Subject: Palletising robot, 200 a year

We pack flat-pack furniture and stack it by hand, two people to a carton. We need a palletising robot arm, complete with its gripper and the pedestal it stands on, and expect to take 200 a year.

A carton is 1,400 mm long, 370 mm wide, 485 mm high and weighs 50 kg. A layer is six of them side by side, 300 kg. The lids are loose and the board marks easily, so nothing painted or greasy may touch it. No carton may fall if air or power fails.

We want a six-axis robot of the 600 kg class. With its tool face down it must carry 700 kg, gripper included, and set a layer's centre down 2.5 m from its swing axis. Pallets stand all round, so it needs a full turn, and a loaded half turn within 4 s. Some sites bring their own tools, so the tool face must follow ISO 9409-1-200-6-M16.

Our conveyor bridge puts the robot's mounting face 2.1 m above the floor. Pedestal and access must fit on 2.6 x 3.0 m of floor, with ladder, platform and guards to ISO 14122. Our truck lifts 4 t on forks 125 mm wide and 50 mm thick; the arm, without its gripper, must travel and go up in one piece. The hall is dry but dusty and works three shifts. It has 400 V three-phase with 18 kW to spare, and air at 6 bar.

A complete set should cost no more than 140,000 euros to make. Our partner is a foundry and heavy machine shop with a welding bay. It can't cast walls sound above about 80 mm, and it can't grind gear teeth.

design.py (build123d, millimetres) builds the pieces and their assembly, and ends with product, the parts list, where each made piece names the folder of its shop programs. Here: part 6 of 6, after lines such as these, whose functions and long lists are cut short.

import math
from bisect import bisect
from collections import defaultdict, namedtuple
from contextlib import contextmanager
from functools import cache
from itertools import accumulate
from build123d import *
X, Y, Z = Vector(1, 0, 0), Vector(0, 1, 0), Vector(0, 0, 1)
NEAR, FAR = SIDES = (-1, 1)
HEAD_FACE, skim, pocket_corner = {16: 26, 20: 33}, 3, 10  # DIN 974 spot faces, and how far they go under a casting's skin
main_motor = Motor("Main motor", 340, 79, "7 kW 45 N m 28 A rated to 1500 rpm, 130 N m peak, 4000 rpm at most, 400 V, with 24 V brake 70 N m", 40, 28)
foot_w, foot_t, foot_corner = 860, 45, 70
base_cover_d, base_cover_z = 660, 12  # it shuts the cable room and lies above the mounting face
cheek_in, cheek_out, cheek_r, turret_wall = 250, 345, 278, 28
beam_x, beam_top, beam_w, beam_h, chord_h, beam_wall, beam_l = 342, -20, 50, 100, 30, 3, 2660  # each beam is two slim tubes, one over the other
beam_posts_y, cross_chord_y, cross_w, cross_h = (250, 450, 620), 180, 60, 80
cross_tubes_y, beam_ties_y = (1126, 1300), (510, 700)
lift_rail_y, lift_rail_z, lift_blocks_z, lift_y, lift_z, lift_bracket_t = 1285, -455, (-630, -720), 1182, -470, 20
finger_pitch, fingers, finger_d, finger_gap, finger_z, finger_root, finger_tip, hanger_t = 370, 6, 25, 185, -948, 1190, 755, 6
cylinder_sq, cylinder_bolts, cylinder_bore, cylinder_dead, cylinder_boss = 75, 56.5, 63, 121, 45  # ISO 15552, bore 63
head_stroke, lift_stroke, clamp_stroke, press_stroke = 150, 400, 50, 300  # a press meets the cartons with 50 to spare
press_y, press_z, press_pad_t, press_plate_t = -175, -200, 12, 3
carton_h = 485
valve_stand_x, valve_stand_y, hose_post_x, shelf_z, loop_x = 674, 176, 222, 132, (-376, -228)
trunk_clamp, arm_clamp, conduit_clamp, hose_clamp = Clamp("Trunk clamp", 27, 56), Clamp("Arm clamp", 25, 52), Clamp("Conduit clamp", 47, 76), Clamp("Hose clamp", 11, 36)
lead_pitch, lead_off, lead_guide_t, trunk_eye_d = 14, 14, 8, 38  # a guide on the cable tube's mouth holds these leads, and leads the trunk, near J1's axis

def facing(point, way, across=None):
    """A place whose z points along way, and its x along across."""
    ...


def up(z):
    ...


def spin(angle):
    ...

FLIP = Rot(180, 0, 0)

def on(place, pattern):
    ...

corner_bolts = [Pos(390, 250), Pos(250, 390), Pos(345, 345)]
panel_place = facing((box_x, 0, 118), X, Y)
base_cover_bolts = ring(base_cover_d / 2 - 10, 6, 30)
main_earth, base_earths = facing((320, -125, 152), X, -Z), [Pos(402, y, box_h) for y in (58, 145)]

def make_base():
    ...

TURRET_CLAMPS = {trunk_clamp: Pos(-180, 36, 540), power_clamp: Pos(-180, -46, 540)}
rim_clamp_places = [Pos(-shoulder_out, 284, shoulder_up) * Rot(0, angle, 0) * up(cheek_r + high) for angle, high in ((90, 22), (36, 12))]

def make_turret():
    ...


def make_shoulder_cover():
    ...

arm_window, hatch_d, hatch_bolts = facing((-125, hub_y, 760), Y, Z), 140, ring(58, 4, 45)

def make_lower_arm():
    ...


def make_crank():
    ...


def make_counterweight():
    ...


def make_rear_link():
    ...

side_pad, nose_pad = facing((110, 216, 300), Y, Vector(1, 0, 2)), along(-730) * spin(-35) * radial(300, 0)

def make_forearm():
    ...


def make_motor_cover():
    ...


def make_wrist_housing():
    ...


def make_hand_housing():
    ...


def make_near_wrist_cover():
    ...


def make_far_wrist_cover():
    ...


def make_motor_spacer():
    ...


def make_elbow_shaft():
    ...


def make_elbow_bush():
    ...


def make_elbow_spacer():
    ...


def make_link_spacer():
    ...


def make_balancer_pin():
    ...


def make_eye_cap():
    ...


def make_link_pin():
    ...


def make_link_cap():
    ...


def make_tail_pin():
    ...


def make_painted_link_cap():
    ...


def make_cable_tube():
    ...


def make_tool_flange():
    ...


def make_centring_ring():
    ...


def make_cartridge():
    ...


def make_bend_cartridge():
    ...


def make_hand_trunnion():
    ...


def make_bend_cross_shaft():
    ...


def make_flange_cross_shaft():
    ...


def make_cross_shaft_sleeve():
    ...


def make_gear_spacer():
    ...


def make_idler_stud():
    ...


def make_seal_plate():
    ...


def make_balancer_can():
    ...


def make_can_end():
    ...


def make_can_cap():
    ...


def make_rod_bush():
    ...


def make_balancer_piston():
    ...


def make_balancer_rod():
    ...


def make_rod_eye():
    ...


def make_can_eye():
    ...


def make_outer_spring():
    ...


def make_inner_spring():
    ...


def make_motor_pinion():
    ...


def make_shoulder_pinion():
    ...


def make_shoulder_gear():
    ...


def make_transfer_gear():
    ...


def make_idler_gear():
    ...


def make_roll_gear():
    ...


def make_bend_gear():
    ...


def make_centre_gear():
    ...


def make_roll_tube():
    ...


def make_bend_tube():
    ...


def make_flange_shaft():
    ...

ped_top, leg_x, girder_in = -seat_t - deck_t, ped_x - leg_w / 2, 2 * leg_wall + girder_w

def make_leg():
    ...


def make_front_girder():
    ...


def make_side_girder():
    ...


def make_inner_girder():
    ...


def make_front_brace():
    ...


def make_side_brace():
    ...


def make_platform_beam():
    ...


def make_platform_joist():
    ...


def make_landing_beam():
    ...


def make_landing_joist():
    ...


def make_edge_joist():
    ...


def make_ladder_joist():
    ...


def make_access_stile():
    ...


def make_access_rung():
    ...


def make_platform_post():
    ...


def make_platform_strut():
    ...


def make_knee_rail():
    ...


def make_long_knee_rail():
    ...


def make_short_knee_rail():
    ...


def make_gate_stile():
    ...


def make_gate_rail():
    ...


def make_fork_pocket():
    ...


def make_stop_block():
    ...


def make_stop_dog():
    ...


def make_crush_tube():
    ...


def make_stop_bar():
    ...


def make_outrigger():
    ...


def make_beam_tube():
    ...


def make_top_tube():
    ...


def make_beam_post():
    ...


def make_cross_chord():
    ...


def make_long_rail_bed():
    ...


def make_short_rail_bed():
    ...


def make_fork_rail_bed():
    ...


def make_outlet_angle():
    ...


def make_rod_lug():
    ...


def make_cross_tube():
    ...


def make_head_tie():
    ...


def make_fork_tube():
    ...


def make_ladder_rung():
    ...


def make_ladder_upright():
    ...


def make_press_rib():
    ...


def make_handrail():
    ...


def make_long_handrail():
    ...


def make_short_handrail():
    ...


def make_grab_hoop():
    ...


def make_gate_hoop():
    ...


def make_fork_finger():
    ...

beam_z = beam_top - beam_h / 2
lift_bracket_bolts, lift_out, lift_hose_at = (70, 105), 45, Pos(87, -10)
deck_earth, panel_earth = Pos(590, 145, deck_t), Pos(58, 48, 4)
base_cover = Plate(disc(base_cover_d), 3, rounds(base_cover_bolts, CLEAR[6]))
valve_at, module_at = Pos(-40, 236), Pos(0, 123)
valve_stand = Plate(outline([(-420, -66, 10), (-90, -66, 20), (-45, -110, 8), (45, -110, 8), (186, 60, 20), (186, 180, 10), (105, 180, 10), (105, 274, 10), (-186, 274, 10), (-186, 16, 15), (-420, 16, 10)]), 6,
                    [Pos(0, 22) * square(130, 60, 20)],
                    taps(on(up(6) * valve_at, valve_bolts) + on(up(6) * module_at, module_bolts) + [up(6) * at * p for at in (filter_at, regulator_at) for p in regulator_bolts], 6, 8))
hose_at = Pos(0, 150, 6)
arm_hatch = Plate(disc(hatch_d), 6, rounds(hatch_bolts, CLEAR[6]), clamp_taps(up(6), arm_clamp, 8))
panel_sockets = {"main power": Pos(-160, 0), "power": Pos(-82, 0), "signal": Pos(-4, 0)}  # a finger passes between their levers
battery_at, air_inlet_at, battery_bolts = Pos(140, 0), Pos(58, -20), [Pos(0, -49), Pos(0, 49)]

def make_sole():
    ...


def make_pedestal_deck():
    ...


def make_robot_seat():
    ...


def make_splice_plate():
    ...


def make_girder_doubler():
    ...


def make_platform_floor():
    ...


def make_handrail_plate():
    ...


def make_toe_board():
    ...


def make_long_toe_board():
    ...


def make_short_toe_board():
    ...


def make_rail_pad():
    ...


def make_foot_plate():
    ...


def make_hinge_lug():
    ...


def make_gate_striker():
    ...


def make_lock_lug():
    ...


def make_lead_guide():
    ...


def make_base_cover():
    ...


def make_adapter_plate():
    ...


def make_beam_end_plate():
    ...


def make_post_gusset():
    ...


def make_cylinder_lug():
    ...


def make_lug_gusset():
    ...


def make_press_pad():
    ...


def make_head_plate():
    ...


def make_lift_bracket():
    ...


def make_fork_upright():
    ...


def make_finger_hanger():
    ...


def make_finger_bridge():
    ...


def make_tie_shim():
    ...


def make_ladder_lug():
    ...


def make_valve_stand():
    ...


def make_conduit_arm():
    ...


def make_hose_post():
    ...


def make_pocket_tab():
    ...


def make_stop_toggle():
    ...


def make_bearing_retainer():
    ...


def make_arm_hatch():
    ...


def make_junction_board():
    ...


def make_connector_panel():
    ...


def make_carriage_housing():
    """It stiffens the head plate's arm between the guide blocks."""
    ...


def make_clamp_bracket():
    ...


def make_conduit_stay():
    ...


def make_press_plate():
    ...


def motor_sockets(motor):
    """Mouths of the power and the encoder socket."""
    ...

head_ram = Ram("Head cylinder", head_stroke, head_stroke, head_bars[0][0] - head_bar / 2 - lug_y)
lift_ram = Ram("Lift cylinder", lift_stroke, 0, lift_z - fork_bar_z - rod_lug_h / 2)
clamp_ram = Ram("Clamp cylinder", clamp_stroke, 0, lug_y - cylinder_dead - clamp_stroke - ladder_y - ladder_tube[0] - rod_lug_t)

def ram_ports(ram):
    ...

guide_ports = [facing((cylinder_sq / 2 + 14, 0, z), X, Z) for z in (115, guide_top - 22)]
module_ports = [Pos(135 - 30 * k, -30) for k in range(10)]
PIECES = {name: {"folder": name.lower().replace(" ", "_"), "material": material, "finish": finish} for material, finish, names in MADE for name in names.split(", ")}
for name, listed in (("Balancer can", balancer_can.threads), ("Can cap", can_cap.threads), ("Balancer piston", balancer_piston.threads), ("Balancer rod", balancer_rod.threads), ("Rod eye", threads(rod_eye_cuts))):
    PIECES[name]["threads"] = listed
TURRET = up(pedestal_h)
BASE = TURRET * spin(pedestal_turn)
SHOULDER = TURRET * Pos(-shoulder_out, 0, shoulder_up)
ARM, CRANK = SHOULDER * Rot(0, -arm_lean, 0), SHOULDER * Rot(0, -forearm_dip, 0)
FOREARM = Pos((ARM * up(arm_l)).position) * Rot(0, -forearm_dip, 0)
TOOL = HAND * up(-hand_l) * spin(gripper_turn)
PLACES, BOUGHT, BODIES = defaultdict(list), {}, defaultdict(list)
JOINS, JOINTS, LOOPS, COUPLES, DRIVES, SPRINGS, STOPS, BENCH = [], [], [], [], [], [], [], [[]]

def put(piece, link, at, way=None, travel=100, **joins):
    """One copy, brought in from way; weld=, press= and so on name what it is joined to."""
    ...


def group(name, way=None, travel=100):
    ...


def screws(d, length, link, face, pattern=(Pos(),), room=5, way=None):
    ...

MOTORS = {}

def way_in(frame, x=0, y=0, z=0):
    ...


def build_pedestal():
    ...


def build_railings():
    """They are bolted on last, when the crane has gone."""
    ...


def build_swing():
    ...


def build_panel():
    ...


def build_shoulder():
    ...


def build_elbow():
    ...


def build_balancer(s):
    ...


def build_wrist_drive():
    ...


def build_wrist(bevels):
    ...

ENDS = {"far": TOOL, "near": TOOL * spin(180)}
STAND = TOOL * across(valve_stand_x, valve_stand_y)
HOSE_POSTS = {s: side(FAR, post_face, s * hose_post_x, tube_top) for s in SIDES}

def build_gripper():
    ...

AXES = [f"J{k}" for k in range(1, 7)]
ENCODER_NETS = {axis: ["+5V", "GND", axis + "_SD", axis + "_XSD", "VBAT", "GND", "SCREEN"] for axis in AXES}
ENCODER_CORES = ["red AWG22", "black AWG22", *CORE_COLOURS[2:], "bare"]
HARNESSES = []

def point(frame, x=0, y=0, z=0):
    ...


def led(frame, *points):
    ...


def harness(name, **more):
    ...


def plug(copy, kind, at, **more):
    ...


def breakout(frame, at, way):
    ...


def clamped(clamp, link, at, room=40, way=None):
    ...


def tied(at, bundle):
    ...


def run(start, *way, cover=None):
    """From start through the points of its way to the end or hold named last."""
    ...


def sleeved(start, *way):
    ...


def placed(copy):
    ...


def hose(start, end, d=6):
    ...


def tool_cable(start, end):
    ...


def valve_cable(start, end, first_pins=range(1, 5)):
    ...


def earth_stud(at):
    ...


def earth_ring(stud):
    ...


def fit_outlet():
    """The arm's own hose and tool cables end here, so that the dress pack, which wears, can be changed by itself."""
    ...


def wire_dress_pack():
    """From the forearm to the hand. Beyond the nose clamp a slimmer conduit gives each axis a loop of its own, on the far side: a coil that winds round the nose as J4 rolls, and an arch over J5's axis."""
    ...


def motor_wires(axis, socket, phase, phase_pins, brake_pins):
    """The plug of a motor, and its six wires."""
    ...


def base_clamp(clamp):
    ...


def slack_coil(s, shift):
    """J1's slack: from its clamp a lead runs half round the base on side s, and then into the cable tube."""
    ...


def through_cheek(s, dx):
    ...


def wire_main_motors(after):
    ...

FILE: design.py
def wire_arm(after):
    ends, holds, runs, wires, cables = harness("Arm", after=after)
    inside = BASE * panel_place
    ends["power"] = plug("Connector panel-1", "heavy-duty 40", inside * panel_sockets["power"] * up(-12) * FLIP, drawn="Power socket-1", amps=16, mm2=4, fitted_in_place=True)
    ends["air"] = plug("Air inlet-1", "fitting", inside * air_inlet_at * up(-18) * FLIP)
    ends["tool"] = {"board": "Junction board-1", "ref": "J7"}
    for name, kind, outlet in zip(("air outlet", "tool outlet", "supply outlet"), ("fitting", "M12 5", "M12 4"), fit_outlet()):
        ends[name] = plug(outlet, kind, placed(outlet) * up(-22) * FLIP)
    holds.update({"panel": breakout(BASE, (232, 62, 87), (-0.7, 0.7, 0)), "base": base_clamp(trunk_clamp),
                  "turret": clamped(trunk_clamp, "turret", TURRET * TURRET_CLAMPS[trunk_clamp]), "deck": breakout(TURRET * TURRET_CLAMPS[trunk_clamp], (-60, 0, 21), (-1, 0, 0)),
                  "cheek": clamped(arm_clamp, "turret", TURRET * rim_clamp_places[0]), "shoulder": clamped(arm_clamp, "turret", TURRET * rim_clamp_places[1]),
                  "arm": clamped(arm_clamp, "lower arm", ARM * arm_window * up(arm_hatch.t)), "elbow": clamped(arm_clamp, "forearm", FOREARM * side_pad),
                  "gearcase": breakout(FOREARM, (205, 130, 505), (0.4, -1, 0.2))})
    runs += [sleeved("power", "panel"), run("panel", "air"), run("panel", "tool"), sleeved("panel", "base"),
             sleeved("base", *slack_coil(FAR, 0), *led(TURRET, (0, lead_off, 400), (0, lead_off, 450), (-55, 28, 540)), "turret"), sleeved("turret", "deck"),
             sleeved("deck", *led(TURRET, (-335, 130, 545), (-270, 240, 535), (-130, 268, 600), (-95, 280, 780)), "cheek"),
             sleeved("cheek", point(SHOULDER * Rot(0, 63, 0), 0, 280, cheek_r + 38), "shoulder"),
             sleeved("shoulder", *led(SHOULDER, (10, 270, 335), (-190, 245, 310)), point(ARM, -60, 235, 380), "arm"), sleeved("arm", point(FOREARM, -215, 240, -30), "elbow"),
             sleeved("elbow", point(FOREARM, 172, 222, 435), "gearcase"),
             run("gearcase", point(FOREARM, 195, 50, 505), "air outlet"), run("gearcase", point(FOREARM, 215, 30, 510), "tool outlet"), run("gearcase", point(FOREARM, 220, 10, 510), "supply outlet")]
    cables += [hose("air", "air outlet", 10), tool_cable("tool", "tool outlet"), valve_cable("power", "supply outlet", range(37, 41))]
    pins = iter(range(1, 19))
    ways = {"J1": led(TURRET, (-310, 100, 520), (-230, 180, 490)), "J2": through_cheek(NEAR, 10), "J3": through_cheek(FAR, 10), "J4": led(FOREARM, (380, -130, 485))}
    for axis in AXES:
        motor, at, (*_, encoder) = MOTORS[axis]
        ends[axis + " encoder"] = plug(encoder, "M17 8", at * motor_sockets(motor)[1], keyed="by length and label")
        ends[axis + " signal"] = {"board": "Junction board-1", "ref": axis, "keyed": "by label"}
        beside, last_bend = (0, -150, motor.length - 195), point(at, 0, -195, motor.length - 30)
        if motor is main_motor:
            runs.append(run("deck", *ways[axis], point(at * Pos(0, -15), *beside), last_bend, axis + " encoder"))
        else:
            ends[axis + " power"], own = motor_wires(axis, "power", "2.5", pins, pins)
            holds[axis] = breakout(at, beside, (0, 0, 1))
            runs += [sleeved("gearcase", *ways.get(axis, []), axis), sleeved(axis, axis + " power"), run(axis, last_bend, axis + " encoder")]
            wires += own
        runs.append(run("panel", axis + " signal"))
        cables.append({"kind": "6x0.25 screened robot cable, twisted pairs and drain wire", "d": 6.1, "from": axis + " signal", "to": axis + " encoder",
                       "cores": [[net, str(k), str(k), colour, 0.3 * (net != "SCREEN")] for k, (net, colour) in enumerate(zip(ENCODER_NETS[axis], ENCODER_CORES), 1)]})
    ends, holds, runs, wires, cables = harness("Battery", after="Junction board-1")
    ends.update({"box": plug("Battery box-1", "lead", inside * battery_at * Pos(-20, 28, -58) * FLIP), "board": {"board": "Junction board-1", "ref": "J8"}})
    runs.append(run("box", "board"))
    wires += [["BAT", "box.1", "board.1", "AWG22 red", 0.01], ["GND", "box.2", "board.2", "AWG22 black", 0.01]]

def earth_pedestal():
    """A strap from the base to the connector panel, and one to the pedestal."""
    straps = (("panel earth", panel_place * panel_earth * spin(90), [(445, 58, 220)]), ("deck earth", up(ped_top) * deck_earth * spin(180), [(480, 145, 170), (515, 145, 0)]))
    for (name, at, way), on_base in zip(straps, base_earths):
        first, second = earth_stud(BASE * on_base), earth_stud(BASE * at)
        ends, _, runs, wires, _ = harness(name.capitalize() + " strap", after=second)
        ends.update({"base earth": earth_ring(first), name: earth_ring(second)})
        runs.append(run("base earth", *led(BASE, *way), name))
        wires.append(["PE", "base earth.1", name + ".1", "6 mm2 green-yellow flex 600 V", 0])


def wire_gripper(name, end):
    """The hoses and switch leads of one end's cylinders, and of the press that lies on their way."""
    ends, holds, runs, _, cables = harness(f"Gripper {name}")
    k = list(ENDS).index(name)
    fan, root = name + " fan", name + " root"
    ends["valves"] = plug("Valve terminal-1", "fitting", STAND * valve_at * Pos(55 - 110 * k, -18, valve_stand.t + 62), pitch=11)
    holds.update({fan: breakout(STAND, (-150 + 60 * k, 50, 130), (0.5, -1, -0.6)), name: breakout(end, (-275, 320, 20), (-0.7, 1, 0)), "lug": breakout(end, (-255, 890, 0), (1, 1, 0)),
                  **{hold: tied(end * Pos(-beam_x, y, beam_top) * spin(90), 22) for hold, y in zip(("middle", "beam"), beam_ties_y)}})
    if name == "far":
        holds[root] = {"tie": "Outrigger-1", **breakout(TOOL, (490, valve_stand_y, beam_z + cross_w / 2 + 12), (-1, 0, 0))}
        ways = [(674, 185, 26)], [(342, 220, 0), (0, 300, -10), (-190, 280, 0)]
    else:
        holds[root] = {"tie": "Top tube-1", **breakout(TOOL, (beam_x, 10, beam_top + 12), (0, -1, 0))}
        ways = [(674, 160, 22), (450, 130, 5)], [(330, -150, 0)]
    trunk = [("valves", point(STAND, -110 - 70 * k, 190, 175 - 25 * k), fan), (fan, *led(TOOL, *ways[0]), root), (root, *led(TOOL, *ways[1]), name), (name, "middle"), ("middle", "beam"), ("beam", "lug")]
    runs += [run(*way, cover="ties") for way in trunk]

    def connect(part, start, barrel_copy, ports, switch, ways=([], [], [])):
        """Two hoses and the lead of the pair of end switches."""
        n = len(cables) // 3
        for j, (label, (copy, at)) in enumerate(zip((" front", " rear"), ports)):
            ends[part + label] = plug(copy, "fitting", at)
            runs.append(run(start, *ways[j], part + label))
            cables.append({**hose("valves", part + label), "cores": [[f"{name} {part}{label}", str(2 * n + j + 1), "1", "red", 0]]})
        socket = f"{name} input {n + 1}"
        ends[socket] = plug("Signal module-1", "M8 4", STAND * module_at * module_ports[5 * k + n] * up(valve_stand.t + 70), keyed="by label")
        ends[part + " switch"] = plug(barrel_copy, "lead", switch)
        runs.extend([run(fan, socket), run(start, *ways[2], part + " switch")])
        cables.append({"kind": "4x0.14 robot cable", "d": 4, "from": socket, "to": part + " switch", "amps": 0.05})

    ports_of = lambda copy, ports: [(copy, at) for at in on(placed(copy), ports)]
    press = f"Press cylinder barrel-{2 - k}"
    connect("press", name, press, ports_of(press, guide_ports), placed(press) * facing((cylinder_sq / 2, 0, 160), X, Z),
            [led(end, (-400, 370, 50), (-520, 300, 90), (-545, 210, z)) for z in (112, 285, 155)])
    for part, ram in (("head", head_ram), ("clamp", clamp_ram)):
        copy = f"{ram.name} barrel-{k + 1}"
        connect(part, "lug", copy, ports_of(copy, ram_ports(ram)), placed(copy) * facing((cylinder_sq / 2 - 1.5, 0, -85), X, Z))
    for s, part in zip(SIDES, ("left lift", "right lift")):
        count = 2 * k + SIDES.index(s) + 1
        copy, valve = f"Lift cylinder barrel-{count}", f"Check valve-{count}"
        front, rear = ports_of(copy, ram_ports(lift_ram))
        holds[part + " post"] = clamped(hose_clamp, "gripper", end * HOSE_POSTS[s] * hose_at)
        holds[part] = clamped(hose_clamp, name + " head", placed(f"Lift bracket-{2 * count}") * lift_hose_at * (FLIP if s == FAR else up(lift_bracket_t)))
        runs += [run("lug", point(end, s * 70 - 40, 1230, 70), part + " post"), run(part + " post", point(end, s * 400, 1400, 110), part)]
        connect(part, part, copy, [(valve, placed(valve) * Pos(0, j * s * 18, 52)) for j in (1, -1)], placed(copy) * facing((1.5 - cylinder_sq / 2, 0, -420), -X, Z),
                [led(end, (s * 535, 1225, 165)), led(end, (s * 530, 1215, 125)), led(end, (s * 500, 1255, 90), (s * 510, 1290, 10))])
        for j, chamber, (_, port), way in ((1, "rod side", front, [(s * 460, 1070, 110), (s * 486, 1055, 0), (s * 486, 1060, -160), (s * 470, 1075, -380)]), (-1, "cap side", rear, [(s * 462, 1085, 80)])):
            HARNESSES.append({"name": f"Lift tube {count}, {chamber}", "runs": [run("valve", *led(end, *way), chamber)],
                              "cables": [{**hose("valve", chamber), "kind": "stainless steel tube 6x1 with cutting rings, never to be replaced by a hose"}],
                              "ends": {"valve": plug(valve, "fitting", placed(valve) * facing((-15, j * s * 18, 34), -X)), chamber: plug(copy, "fitting", port)}})


def link_valves():
    ends, _, runs, _, cables = harness("Valve link")
    ends.update({"bus out": plug("Signal module-1", "M12 5", STAND * module_at * facing((160, 10, 40), X)), "bus in": plug("Valve terminal-1", "M12 5", STAND * valve_at * facing((120, -22, 27), X))})
    runs.append(run("bus out", point(STAND, 255, 175, 34), "bus in"))
    cables.append(tool_cable("bus out", "bus in"))


def build():
    build_pedestal()
    with group("robot", Z, 200):  # it is built, wired and run on a stand, and set on the pedestal whole
        build_swing()
        build_shoulder()
        build_elbow()
        build_wrist(build_wrist_drive())
        for s in SIDES:
            build_balancer(s)
        wire_main_motors(after="Eye cap-4")
        wire_arm(after="Eye cap-4")
        build_panel()
        lid = BASE * up(base_cover_z) * FLIP
        put("Base cover", "base", lid, -Z)
        screws(6, 16, "base", lid * up(base_cover.t), base_cover_bolts)
    for corner in (BASE * spin(angle) for angle in (0, 90, 180, 270)):
        screws(20, 80, "base", corner * up(foot_t - skim), corner_bolts, way=[Z * 180, way_in(corner, 400, 400)])
    build_gripper()
    wire_dress_pack()
    earth_pedestal()
    build_railings()


def copies(name, shape=None):
    shape = BOUGHT[name]() if shape is None else shape
    return [at * shape for at in PLACES[name]]

if __name__ == "__main__":
    build()
    assembly = Compound(children=[
        *copies("Pedestal deck", make_pedestal_deck()),  # Pedestal deck
        *copies("Leg", make_leg()),  # Leg
        *copies("Front girder", make_front_girder()),  # Front girder
        *copies("Girder doubler", make_girder_doubler()),  # Girder doubler
        *copies("Front brace", make_front_brace()),  # Front brace
        *copies("Splice plate", make_splice_plate()),  # Splice plate
        *copies("Side girder", make_side_girder()),  # Side girder
        *copies("Inner girder", make_inner_girder()),  # Inner girder
        *copies("Side brace", make_side_brace()),  # Side brace
        *copies("Sole", make_sole()),  # Sole
        *copies("Robot seat", make_robot_seat()),  # Robot seat
        *copies("Platform beam", make_platform_beam()),  # Platform beam
        *copies("Platform post", make_platform_post()),  # Platform post
        *copies("Platform strut", make_platform_strut()),  # Platform strut
        *copies("Landing beam", make_landing_beam()),  # Landing beam
        *copies("Platform joist", make_platform_joist()),  # Platform joist
        *copies("Landing joist", make_landing_joist()),  # Landing joist
        *copies("Edge joist", make_edge_joist()),  # Edge joist
        *copies("Ladder joist", make_ladder_joist()),  # Ladder joist
        *copies("Rail pad", make_rail_pad()),  # Rail pad
        *copies("Platform floor", make_platform_floor()),  # Platform floor
        *copies("Access stile", make_access_stile()),  # Access stile
        *copies("Access rung", make_access_rung()),  # Access rung
        *copies("Base", make_base()),  # Base
        *copies("Earth stud"),  # Earth stud
        *copies("Swing reducer case"),  # Swing reducer case
        *copies("Swing reducer carrier"),  # Swing reducer carrier
        *copies("Swing reducer input"),  # Swing reducer input
        *copies("Screw M16x70 with thread lock"),  # Screw M16x70 with thread lock
        *copies("Eyebolt"),  # Eyebolt
        *copies("Stop toggle", make_stop_toggle()),  # Stop toggle
        *copies("Crush tube", make_crush_tube()),  # Crush tube
        *copies("Stop bar", make_stop_bar()),  # Stop bar
        *copies("Set screw M8x12 with thread lock"),  # Set screw M8x12 with thread lock
        *copies("Centre gear", make_centre_gear()),  # Centre gear
        *copies("Screw M8x35 with thread lock"),  # Screw M8x35 with thread lock
        *copies("Tube seal"),  # Tube seal
        *copies("Turret", make_turret()),  # Turret
        *copies("Screw M16x90 with thread lock"),  # Screw M16x90 with thread lock
        *copies("Grease plug"),  # Grease plug
        *copies("Cable tube", make_cable_tube()),  # Cable tube
        *copies("Lead guide", make_lead_guide()),  # Lead guide
        *copies("Compression limiter"),  # Compression limiter
        *copies("Screw M6x25 with thread lock"),  # Screw M6x25 with thread lock
        *copies("Stop dog", make_stop_dog()),  # Stop dog
        *copies("Screw M20x80 with thread lock"),  # Screw M20x80 with thread lock
        *copies("Stop block", make_stop_block()),  # Stop block
        *copies("Screw M12x90 with thread lock"),  # Screw M12x90 with thread lock
        *copies("Buffer"),  # Buffer
        *copies("Main motor stator"),  # Main motor stator
        *copies("Main motor rotor"),  # Main motor rotor
        *copies("Main motor brake"),  # Main motor brake
        *copies("Main motor encoder"),  # Main motor encoder
        *copies("Motor O-ring"),  # Motor O-ring
        *copies("Motor pinion", make_motor_pinion()),  # Motor pinion
        *copies("Set screw M8x10 with thread lock"),  # Set screw M8x10 with thread lock
        *copies("Screw M12x40 with thread lock"),  # Screw M12x40 with thread lock
        *copies("Lower arm", make_lower_arm()),  # Lower arm
        *copies("Thin buffer"),  # Thin buffer
        *copies("Crank", make_crank()),  # Crank
        *copies("Hub bearing inner ring"),  # Hub bearing inner ring
        *copies("Hub bearing outer ring"),  # Hub bearing outer ring
        *copies("Shoulder reducer case"),  # Shoulder reducer case
        *copies("Shoulder reducer carrier"),  # Shoulder reducer carrier
        *copies("Shoulder reducer input"),  # Shoulder reducer input
        *copies("Screw M12x55 with thread lock"),  # Screw M12x55 with thread lock
        *copies("Screw M16x120 with thread lock"),  # Screw M16x120 with thread lock
        *copies("Shoulder gear", make_shoulder_gear()),  # Shoulder gear
        *copies("Large end washer"),  # Large end washer
        *copies("Screw M10x20 with thread lock"),  # Screw M10x20 with thread lock
        *copies("Shoulder cover", make_shoulder_cover()),  # Shoulder cover
        *copies("Cover O-ring"),  # Cover O-ring
        *copies("Balancer pin", make_balancer_pin()),  # Balancer pin
        *copies("Set screw M10x25 with thread lock"),  # Set screw M10x25 with thread lock
        *copies("Grease nipple"),  # Grease nipple
        *copies("Screw M16x60 with thread lock"),  # Screw M16x60 with thread lock
        *copies("Shoulder pinion", make_shoulder_pinion()),  # Shoulder pinion
        *copies("Elbow reducer case"),  # Elbow reducer case
        *copies("Elbow reducer carrier"),  # Elbow reducer carrier
        *copies("Elbow reducer input"),  # Elbow reducer input
        *copies("Screw M16x180 with thread lock"),  # Screw M16x180 with thread lock
        *copies("Counterweight", make_counterweight()),  # Counterweight
        *copies("Screw M20x240 with thread lock"),  # Screw M20x240 with thread lock
        *copies("Fork pocket", make_fork_pocket()),  # Fork pocket
        *copies("Pocket tab", make_pocket_tab()),  # Pocket tab
        *copies("Screw M16x45 with thread lock"),  # Screw M16x45 with thread lock
        *copies("Arm hatch", make_arm_hatch()),  # Arm hatch
        *copies("Screw M6x16 with thread lock"),  # Screw M6x16 with thread lock
        *copies("Elbow bearing inner ring"),  # Elbow bearing inner ring
        *copies("Elbow bearing outer ring"),  # Elbow bearing outer ring
        *copies("Elbow seal"),  # Elbow seal
        *copies("Elbow spacer", make_elbow_spacer()),  # Elbow spacer
        *copies("Forearm", make_forearm()),  # Forearm
        *copies("Elbow shaft", make_elbow_shaft()),  # Elbow shaft
        *copies("Elbow bush", make_elbow_bush()),  # Elbow bush
        *copies("Screw M12x50 with thread lock"),  # Screw M12x50 with thread lock
        *copies("Rear link", make_rear_link()),  # Rear link
        *copies("Link bearing inner ring"),  # Link bearing inner ring
        *copies("Link bearing outer ring"),  # Link bearing outer ring
        *copies("Link seal"),  # Link seal
        *copies("Link spacer", make_link_spacer()),  # Link spacer
        *copies("Link pin", make_link_pin()),  # Link pin
        *copies("Link cap", make_link_cap()),  # Link cap
        *copies("Screw M20x60 with thread lock"),  # Screw M20x60 with thread lock
        *copies("Tail pin", make_tail_pin()),  # Tail pin
        *copies("Painted link cap", make_painted_link_cap()),  # Painted link cap
        *copies("Screw M20x50 with thread lock"),  # Screw M20x50 with thread lock
        *copies("Port cap"),  # Port cap
        *copies("Bulkhead seal"),  # Bulkhead seal
        *copies("Roll tube", make_roll_tube()),  # Roll tube
        *copies("Snap ring 65"),  # Snap ring 65
        *copies("Roll tube bearing inner ring"),  # Roll tube bearing inner ring
        *copies("Roll tube bearing outer ring"),  # Roll tube bearing outer ring
        *copies("Key 8"),  # Key 8
        *copies("Bearing retainer", make_bearing_retainer()),  # Bearing retainer
        *copies("Roll gear", make_roll_gear()),  # Roll gear
        *copies("Set screw M6x8 with thread lock"),  # Set screw M6x8 with thread lock
        *copies("Long key 8"),  # Long key 8
        *copies("Seal plate", make_seal_plate()),  # Seal plate
        *copies("Roll seal"),  # Roll seal
        *copies("Roll reducer case"),  # Roll reducer case
        *copies("Roll reducer carrier"),  # Roll reducer carrier
        *copies("Roll reducer input"),  # Roll reducer input
        *copies("Screw M12x60 with thread lock"),  # Screw M12x60 with thread lock
        *copies("Bend tube", make_bend_tube()),  # Bend tube
        *copies("Snap ring 40"),  # Snap ring 40
        *copies("Tube steady bearing inner ring"),  # Tube steady bearing inner ring
        *copies("Tube steady bearing outer ring"),  # Tube steady bearing outer ring
        *copies("Tube steady bearing band"),  # Tube steady bearing band
        *copies("Bend tube seal"),  # Bend tube seal
        *copies("Bend tail bearing inner ring"),  # Bend tail bearing inner ring
        *copies("Bend tail bearing outer ring"),  # Bend tail bearing outer ring
        *copies("Bend gear", make_bend_gear()),  # Bend gear
        *copies("Flange shaft", make_flange_shaft()),  # Flange shaft
        *copies("Snap ring 20"),  # Snap ring 20
        *copies("Shaft steady bearing inner ring"),  # Shaft steady bearing inner ring
        *copies("Shaft steady bearing outer ring"),  # Shaft steady bearing outer ring
        *copies("Shaft steady bearing band"),  # Shaft steady bearing band
        *copies("Flange shaft seal"),  # Flange shaft seal
        *copies("Flange shaft bearing inner ring"),  # Flange shaft bearing inner ring
        *copies("Flange shaft bearing outer ring"),  # Flange shaft bearing outer ring
        *copies("Bend tube bearing inner ring"),  # Bend tube bearing inner ring
        *copies("Bend tube bearing outer ring"),  # Bend tube bearing outer ring
        *copies("Shim"),  # Shim
        *copies("Large mitre gear"),  # Large mitre gear
        *copies("Small needle bearing"),  # Small needle bearing
        *copies("Thrust bearing"),  # Thrust bearing
        *copies("Key 6"),  # Key 6
        *copies("Small mitre gear"),  # Small mitre gear
        *copies("Coupling hub 20"),  # Coupling hub 20
        *copies("Screw M10x30 with thread lock"),  # Screw M10x30 with thread lock
        *copies("Dowel 8x20"),  # Dowel 8x20
        *copies("Diamond pin"),  # Diamond pin
        *copies("Motor cover", make_motor_cover()),  # Motor cover
        *copies("Screw M10x40 with thread lock"),  # Screw M10x40 with thread lock
        *copies("Motor spacer", make_motor_spacer()),  # Motor spacer
        *copies("Flange motor stator"),  # Flange motor stator
        *copies("Flange motor rotor"),  # Flange motor rotor
        *copies("Flange motor brake"),  # Flange motor brake
        *copies("Flange motor encoder"),  # Flange motor encoder
        *copies("Coupling hub 35"),  # Coupling hub 35
        *copies("Coupling spider"),  # Coupling spider
        *copies("Screw M12x100 with thread lock"),  # Screw M12x100 with thread lock
        *copies("Wrist motor stator"),  # Wrist motor stator
        *copies("Wrist motor rotor"),  # Wrist motor rotor
        *copies("Wrist motor brake"),  # Wrist motor brake
        *copies("Wrist motor encoder"),  # Wrist motor encoder
        *copies("Screw M12x35 with thread lock"),  # Screw M12x35 with thread lock
        *copies("Wrist housing", make_wrist_housing()),  # Wrist housing
        *copies("Hand housing", make_hand_housing()),  # Hand housing
        *copies("Flange reducer case"),  # Flange reducer case
        *copies("Flange reducer carrier"),  # Flange reducer carrier
        *copies("Flange reducer input"),  # Flange reducer input
        *copies("Input bearing inner ring"),  # Input bearing inner ring
        *copies("Input bearing outer ring"),  # Input bearing outer ring
        *copies("Screw M10x50 with thread lock"),  # Screw M10x50 with thread lock
        *copies("Tool flange", make_tool_flange()),  # Tool flange
        *copies("Bend reducer case"),  # Bend reducer case
        *copies("Bend reducer carrier"),  # Bend reducer carrier
        *copies("Bend reducer input"),  # Bend reducer input
        *copies("Screw M12x110 with thread lock"),  # Screw M12x110 with thread lock
        *copies("Transfer gear", make_transfer_gear()),  # Transfer gear
        *copies("End washer"),  # End washer
        *copies("Button screw M8x16 with thread lock"),  # Button screw M8x16 with thread lock
        *copies("Hand seal"),  # Hand seal
        *copies("Hand bearing inner ring"),  # Hand bearing inner ring
        *copies("Hand bearing outer ring"),  # Hand bearing outer ring
        *copies("Bend cartridge", make_bend_cartridge()),  # Bend cartridge
        *copies("Mitre bearing inner ring"),  # Mitre bearing inner ring
        *copies("Mitre bearing outer ring"),  # Mitre bearing outer ring
        *copies("Bend shaft bearing inner ring"),  # Bend shaft bearing inner ring
        *copies("Bend shaft bearing outer ring"),  # Bend shaft bearing outer ring
        *copies("Bend cross shaft", make_bend_cross_shaft()),  # Bend cross shaft
        *copies("Gear spacer", make_gear_spacer()),  # Gear spacer
        *copies("Screw M6x20 with thread lock"),  # Screw M6x20 with thread lock
        *copies("Cartridge", make_cartridge()),  # Cartridge
        *copies("Cross shaft bearing inner ring"),  # Cross shaft bearing inner ring
        *copies("Cross shaft bearing outer ring"),  # Cross shaft bearing outer ring
        *copies("Cross shaft sleeve", make_cross_shaft_sleeve()),  # Cross shaft sleeve
        *copies("Flange cross shaft", make_flange_cross_shaft()),  # Flange cross shaft
        *copies("Hand trunnion", make_hand_trunnion()),  # Hand trunnion
        *copies("Screw M8x60 with thread lock"),  # Screw M8x60 with thread lock
        *copies("Idler gear", make_idler_gear()),  # Idler gear
        *copies("Idler bearing inner ring"),  # Idler bearing inner ring
        *copies("Idler bearing outer ring"),  # Idler bearing outer ring
        *copies("Idler shim"),  # Idler shim
        *copies("Idler stud", make_idler_stud()),  # Idler stud
        *copies("Circlip 25"),  # Circlip 25
        *copies("Far wrist cover", make_far_wrist_cover()),  # Far wrist cover
        *copies("Idler washer"),  # Idler washer
        *copies("Screw M12x30 with thread lock"),  # Screw M12x30 with thread lock
        *copies("Near wrist cover", make_near_wrist_cover()),  # Near wrist cover
        *copies("Balancer can", make_balancer_can()),  # Balancer can
        *copies("Can end", make_can_end()),  # Can end
        *copies("Can eye", make_can_eye()),  # Can eye
        *copies("Balancer piston", make_balancer_piston()),  # Balancer piston
        *copies("Guide band"),  # Guide band
        *copies("Balancer rod", make_balancer_rod()),  # Balancer rod
        *copies("Outer spring", make_outer_spring()),  # Outer spring
        *copies("Inner spring", make_inner_spring()),  # Inner spring
        *copies("Can cap", make_can_cap()),  # Can cap
        *copies("Screw M8x12 with thread lock"),  # Screw M8x12 with thread lock
        *copies("Rod bush", make_rod_bush()),  # Rod bush
        *copies("Rod wiper"),  # Rod wiper
        *copies("Small grease nipple"),  # Small grease nipple
        *copies("Breather"),  # Breather
        *copies("Rod eye", make_rod_eye()),  # Rod eye
        *copies("Eye bearing inner ring"),  # Eye bearing inner ring
        *copies("Eye bearing outer ring"),  # Eye bearing outer ring
        *copies("Eye circlip"),  # Eye circlip
        *copies("Eye cap", make_eye_cap()),  # Eye cap
        *copies("Jack thread plug"),  # Jack thread plug
        *copies("Power clamp"),  # Power clamp
        *copies("Outlet angle", make_outlet_angle()),  # Outlet angle
        *copies("Air outlet"),  # Air outlet
        *copies("Air outlet nut"),  # Air outlet nut
        *copies("Tool outlet"),  # Tool outlet
        *copies("Tool outlet nut"),  # Tool outlet nut
        *copies("Valve supply outlet"),  # Valve supply outlet
        *copies("Trunk clamp"),  # Trunk clamp
        *copies("Arm clamp"),  # Arm clamp
        *copies("Connector panel", make_connector_panel()),  # Connector panel
        *copies("Main power socket"),  # Main power socket
        *copies("Screw M4x10 with thread lock"),  # Screw M4x10 with thread lock
        *copies("Power socket"),  # Power socket
        *copies("Signal socket"),  # Signal socket
        *copies("Battery box"),  # Battery box
        *copies("Air inlet"),  # Air inlet
        *copies("Air inlet nut"),  # Air inlet nut
        *copies("Board spacer"),  # Board spacer
        *copies("Junction board", make_junction_board()),  # Junction board
        *copies("Screw M4x8 with thread lock"),  # Screw M4x8 with thread lock
        *copies("Base cover", make_base_cover()),  # Base cover
        *copies("Centring ring", make_centring_ring()),  # Centring ring
        *copies("Flange diamond pin"),  # Flange diamond pin
        *copies("Adapter plate", make_adapter_plate()),  # Adapter plate
        *copies("Beam tube", make_beam_tube()),  # Beam tube
        *copies("Cross tube", make_cross_tube()),  # Cross tube
        *copies("Cylinder lug", make_cylinder_lug()),  # Cylinder lug
        *copies("Lug gusset", make_lug_gusset()),  # Lug gusset
        *copies("Long rail bed", make_long_rail_bed()),  # Long rail bed
        *copies("Short rail bed", make_short_rail_bed()),  # Short rail bed
        *copies("Press pad", make_press_pad()),  # Press pad
        *copies("Hose post", make_hose_post()),  # Hose post
        *copies("Outrigger", make_outrigger()),  # Outrigger
        *copies("Valve stand", make_valve_stand()),  # Valve stand
        *copies("Conduit arm", make_conduit_arm()),  # Conduit arm
        *copies("Head cylinder barrel"),  # Head cylinder barrel
        *copies("Head cylinder rod"),  # Head cylinder rod
        *copies("Rod nut"),  # Rod nut
        *copies("Screw M8x25 with thread lock"),  # Screw M8x25 with thread lock
        *copies("Short rail"),  # Short rail
        *copies("Short rail block"),  # Short rail block
        *copies("Ladder rung", make_ladder_rung()),  # Ladder rung
        *copies("Ladder upright", make_ladder_upright()),  # Ladder upright
        *copies("Clamp bracket", make_clamp_bracket()),  # Clamp bracket
        *copies("Ladder lug", make_ladder_lug()),  # Ladder lug
        *copies("Rung plug"),  # Rung plug
        *copies("Clamp cylinder barrel"),  # Clamp cylinder barrel
        *copies("Clamp cylinder rod"),  # Clamp cylinder rod
        *copies("Screw M8x20 with thread lock"),  # Screw M8x20 with thread lock
        *copies("Head tie", make_head_tie()),  # Head tie
        *copies("Long rail"),  # Long rail
        *copies("Long rail block"),  # Long rail block
        *copies("Head plate", make_head_plate()),  # Head plate
        *copies("Tie shim", make_tie_shim()),  # Tie shim
        *copies("Screw M10x35 with thread lock"),  # Screw M10x35 with thread lock
        *copies("Lift cylinder barrel"),  # Lift cylinder barrel
        *copies("Lift cylinder rod"),  # Lift cylinder rod
        *copies("Lift bracket", make_lift_bracket()),  # Lift bracket
        *copies("Check valve"),  # Check valve
        *copies("Fork tube", make_fork_tube()),  # Fork tube
        *copies("Fork upright", make_fork_upright()),  # Fork upright
        *copies("Fork rail bed", make_fork_rail_bed()),  # Fork rail bed
        *copies("Rod lug", make_rod_lug()),  # Rod lug
        *copies("Finger hanger", make_finger_hanger()),  # Finger hanger
        *copies("Fork finger", make_fork_finger()),  # Fork finger
        *copies("Finger bridge", make_finger_bridge()),  # Finger bridge
        *copies("Fork plug"),  # Fork plug
        *copies("Press cylinder barrel"),  # Press cylinder barrel
        *copies("Press cylinder yoke"),  # Press cylinder yoke
        *copies("Press plate", make_press_plate()),  # Press plate
        *copies("Press rib", make_press_rib()),  # Press rib
        *copies("Screw M8x30 with thread lock"),  # Screw M8x30 with thread lock
        *copies("Valve terminal"),  # Valve terminal
        *copies("Signal module"),  # Signal module
        *copies("Tie mount"),  # Tie mount
        *copies("Screw M3x8 with thread lock"),  # Screw M3x8 with thread lock
        *copies("Hose clamp"),  # Hose clamp
        *copies("Conduit stay", make_conduit_stay()),  # Conduit stay
        *copies("Screw M8x16 with thread lock"),  # Screw M8x16 with thread lock
        *copies("Top tube", make_top_tube()),  # Top tube
        *copies("Beam post", make_beam_post()),  # Beam post
        *copies("Cross chord", make_cross_chord()),  # Cross chord
        *copies("Beam end plate", make_beam_end_plate()),  # Beam end plate
        *copies("Post gusset", make_post_gusset()),  # Post gusset
        *copies("Carriage housing", make_carriage_housing()),  # Carriage housing
        *copies("Feed-through core"),  # Feed-through core
        *copies("Feed-through ring"),  # Feed-through ring
        *copies("Filter regulator"),  # Filter regulator
        *copies("Press regulator"),  # Press regulator
        *copies("Tall conduit clamp"),  # Tall conduit clamp
        *copies("Wrist conduit clamp"),  # Wrist conduit clamp
        *copies("Loop clamp"),  # Loop clamp
        *copies("Conduit clamp"),  # Conduit clamp
        *copies("Stile plug"),  # Stile plug
        *copies("Handrail", make_handrail()),  # Handrail
        *copies("Knee rail", make_knee_rail()),  # Knee rail
        *copies("Toe board", make_toe_board()),  # Toe board
        *copies("Handrail plate", make_handrail_plate()),  # Handrail plate
        *copies("Tube cap"),  # Tube cap
        *copies("Gate striker", make_gate_striker()),  # Gate striker
        *copies("Gate magnet"),  # Gate magnet
        *copies("Long handrail", make_long_handrail()),  # Long handrail
        *copies("Long knee rail", make_long_knee_rail()),  # Long knee rail
        *copies("Long toe board", make_long_toe_board()),  # Long toe board
        *copies("Short handrail", make_short_handrail()),  # Short handrail
        *copies("Short knee rail", make_short_knee_rail()),  # Short knee rail
        *copies("Short toe board", make_short_toe_board()),  # Short toe board
        *copies("Grab hoop", make_grab_hoop()),  # Grab hoop
        *copies("Foot plate", make_foot_plate()),  # Foot plate
        *copies("Hinge lug", make_hinge_lug()),  # Hinge lug
        *copies("Gate stile", make_gate_stile()),  # Gate stile
        *copies("Gate hoop", make_gate_hoop()),  # Gate hoop
        *copies("Gate rail", make_gate_rail()),  # Gate rail
        *copies("Lock lug", make_lock_lug()),  # Lock lug
        *copies("Gate armature"),  # Gate armature
        *copies("Gate hinge pin leaf"),  # Gate hinge pin leaf
        *copies("Gate hinge barrel leaf"),  # Gate hinge barrel leaf
        *copies("Screw M6x10 with thread lock"),  # Screw M6x10 with thread lock
    ])

    arm_kg, gripper_kg, pedestal_kg = 2800, 400, 1700
    both = lambda **strokes: {f"{name} {part}": mm for name in ENDS for part, mm in strokes.items()}
    product = {
        "name": "Six-axis palletizing robot arm with beam gripper",
        "yearly": 200,
        "pieces": PIECES,
        "bodies": BODIES,
        "joins": JOINS,
        "joints": JOINTS,
        "loops": LOOPS,
        "couples": COUPLES,
        "springs": SPRINGS,
        "stops": STOPS,
        "drives": DRIVES,
        "harnesses": HARNESSES,
        "tools": [{"on": "Adapter plate-1", "at": (TOOL * up(finger_z + finger_d / 2 + carton_h / 2)).position, "payload_kg": 700 - gripper_kg}],  # the cartons' centre; the arm's 700 kg include the gripper
        "order": BENCH[0],
        "show": [{"move": {"J1": 55, "J2": 10, "J3": 22, "J5": 22, "J6": -20}, "seconds": 1.3},
                 {"move": both(fork=lift_stroke), "seconds": 0.8},
                 {"move": both(head=head_stroke), "seconds": 0.5},
                 {"move": both(fork=0), "seconds": 0.8},
                 {"move": both(clamp=clamp_stroke, press=press_z - finger_z - finger_d / 2 - carton_h), "seconds": 0.6},
                 {"move": {"J2": -6, "J3": 10, "J5": 10}, "seconds": 0.8},
                 {"move": {"J1": 20, "J4": 10, "J6": -8}, "seconds": 0.8},
                 {"move": {"J1": 0, "J2": 0, "J3": 0, "J4": 0, "J5": 0, "J6": 0}, "seconds": 0.8},
                 {"move": both(head=0), "seconds": 0.5},
                 {"move": both(clamp=0, press=0), "seconds": 0.6}],
        "carries": [{"on": [f"Fork finger-{k + 1}" for k in range(2 * fingers)], "newtons": 10 * (700 - gripper_kg)}],
        "stands": False,
        "mounted": [f"Sole-{k}" for k in range(1, 5)],  # by four M24 floor anchors each, which are the site's
        "spec": {"grams": 1000 * (arm_kg + gripper_kg + pedestal_kg), "volts": 400, "watts": 18000},
    }
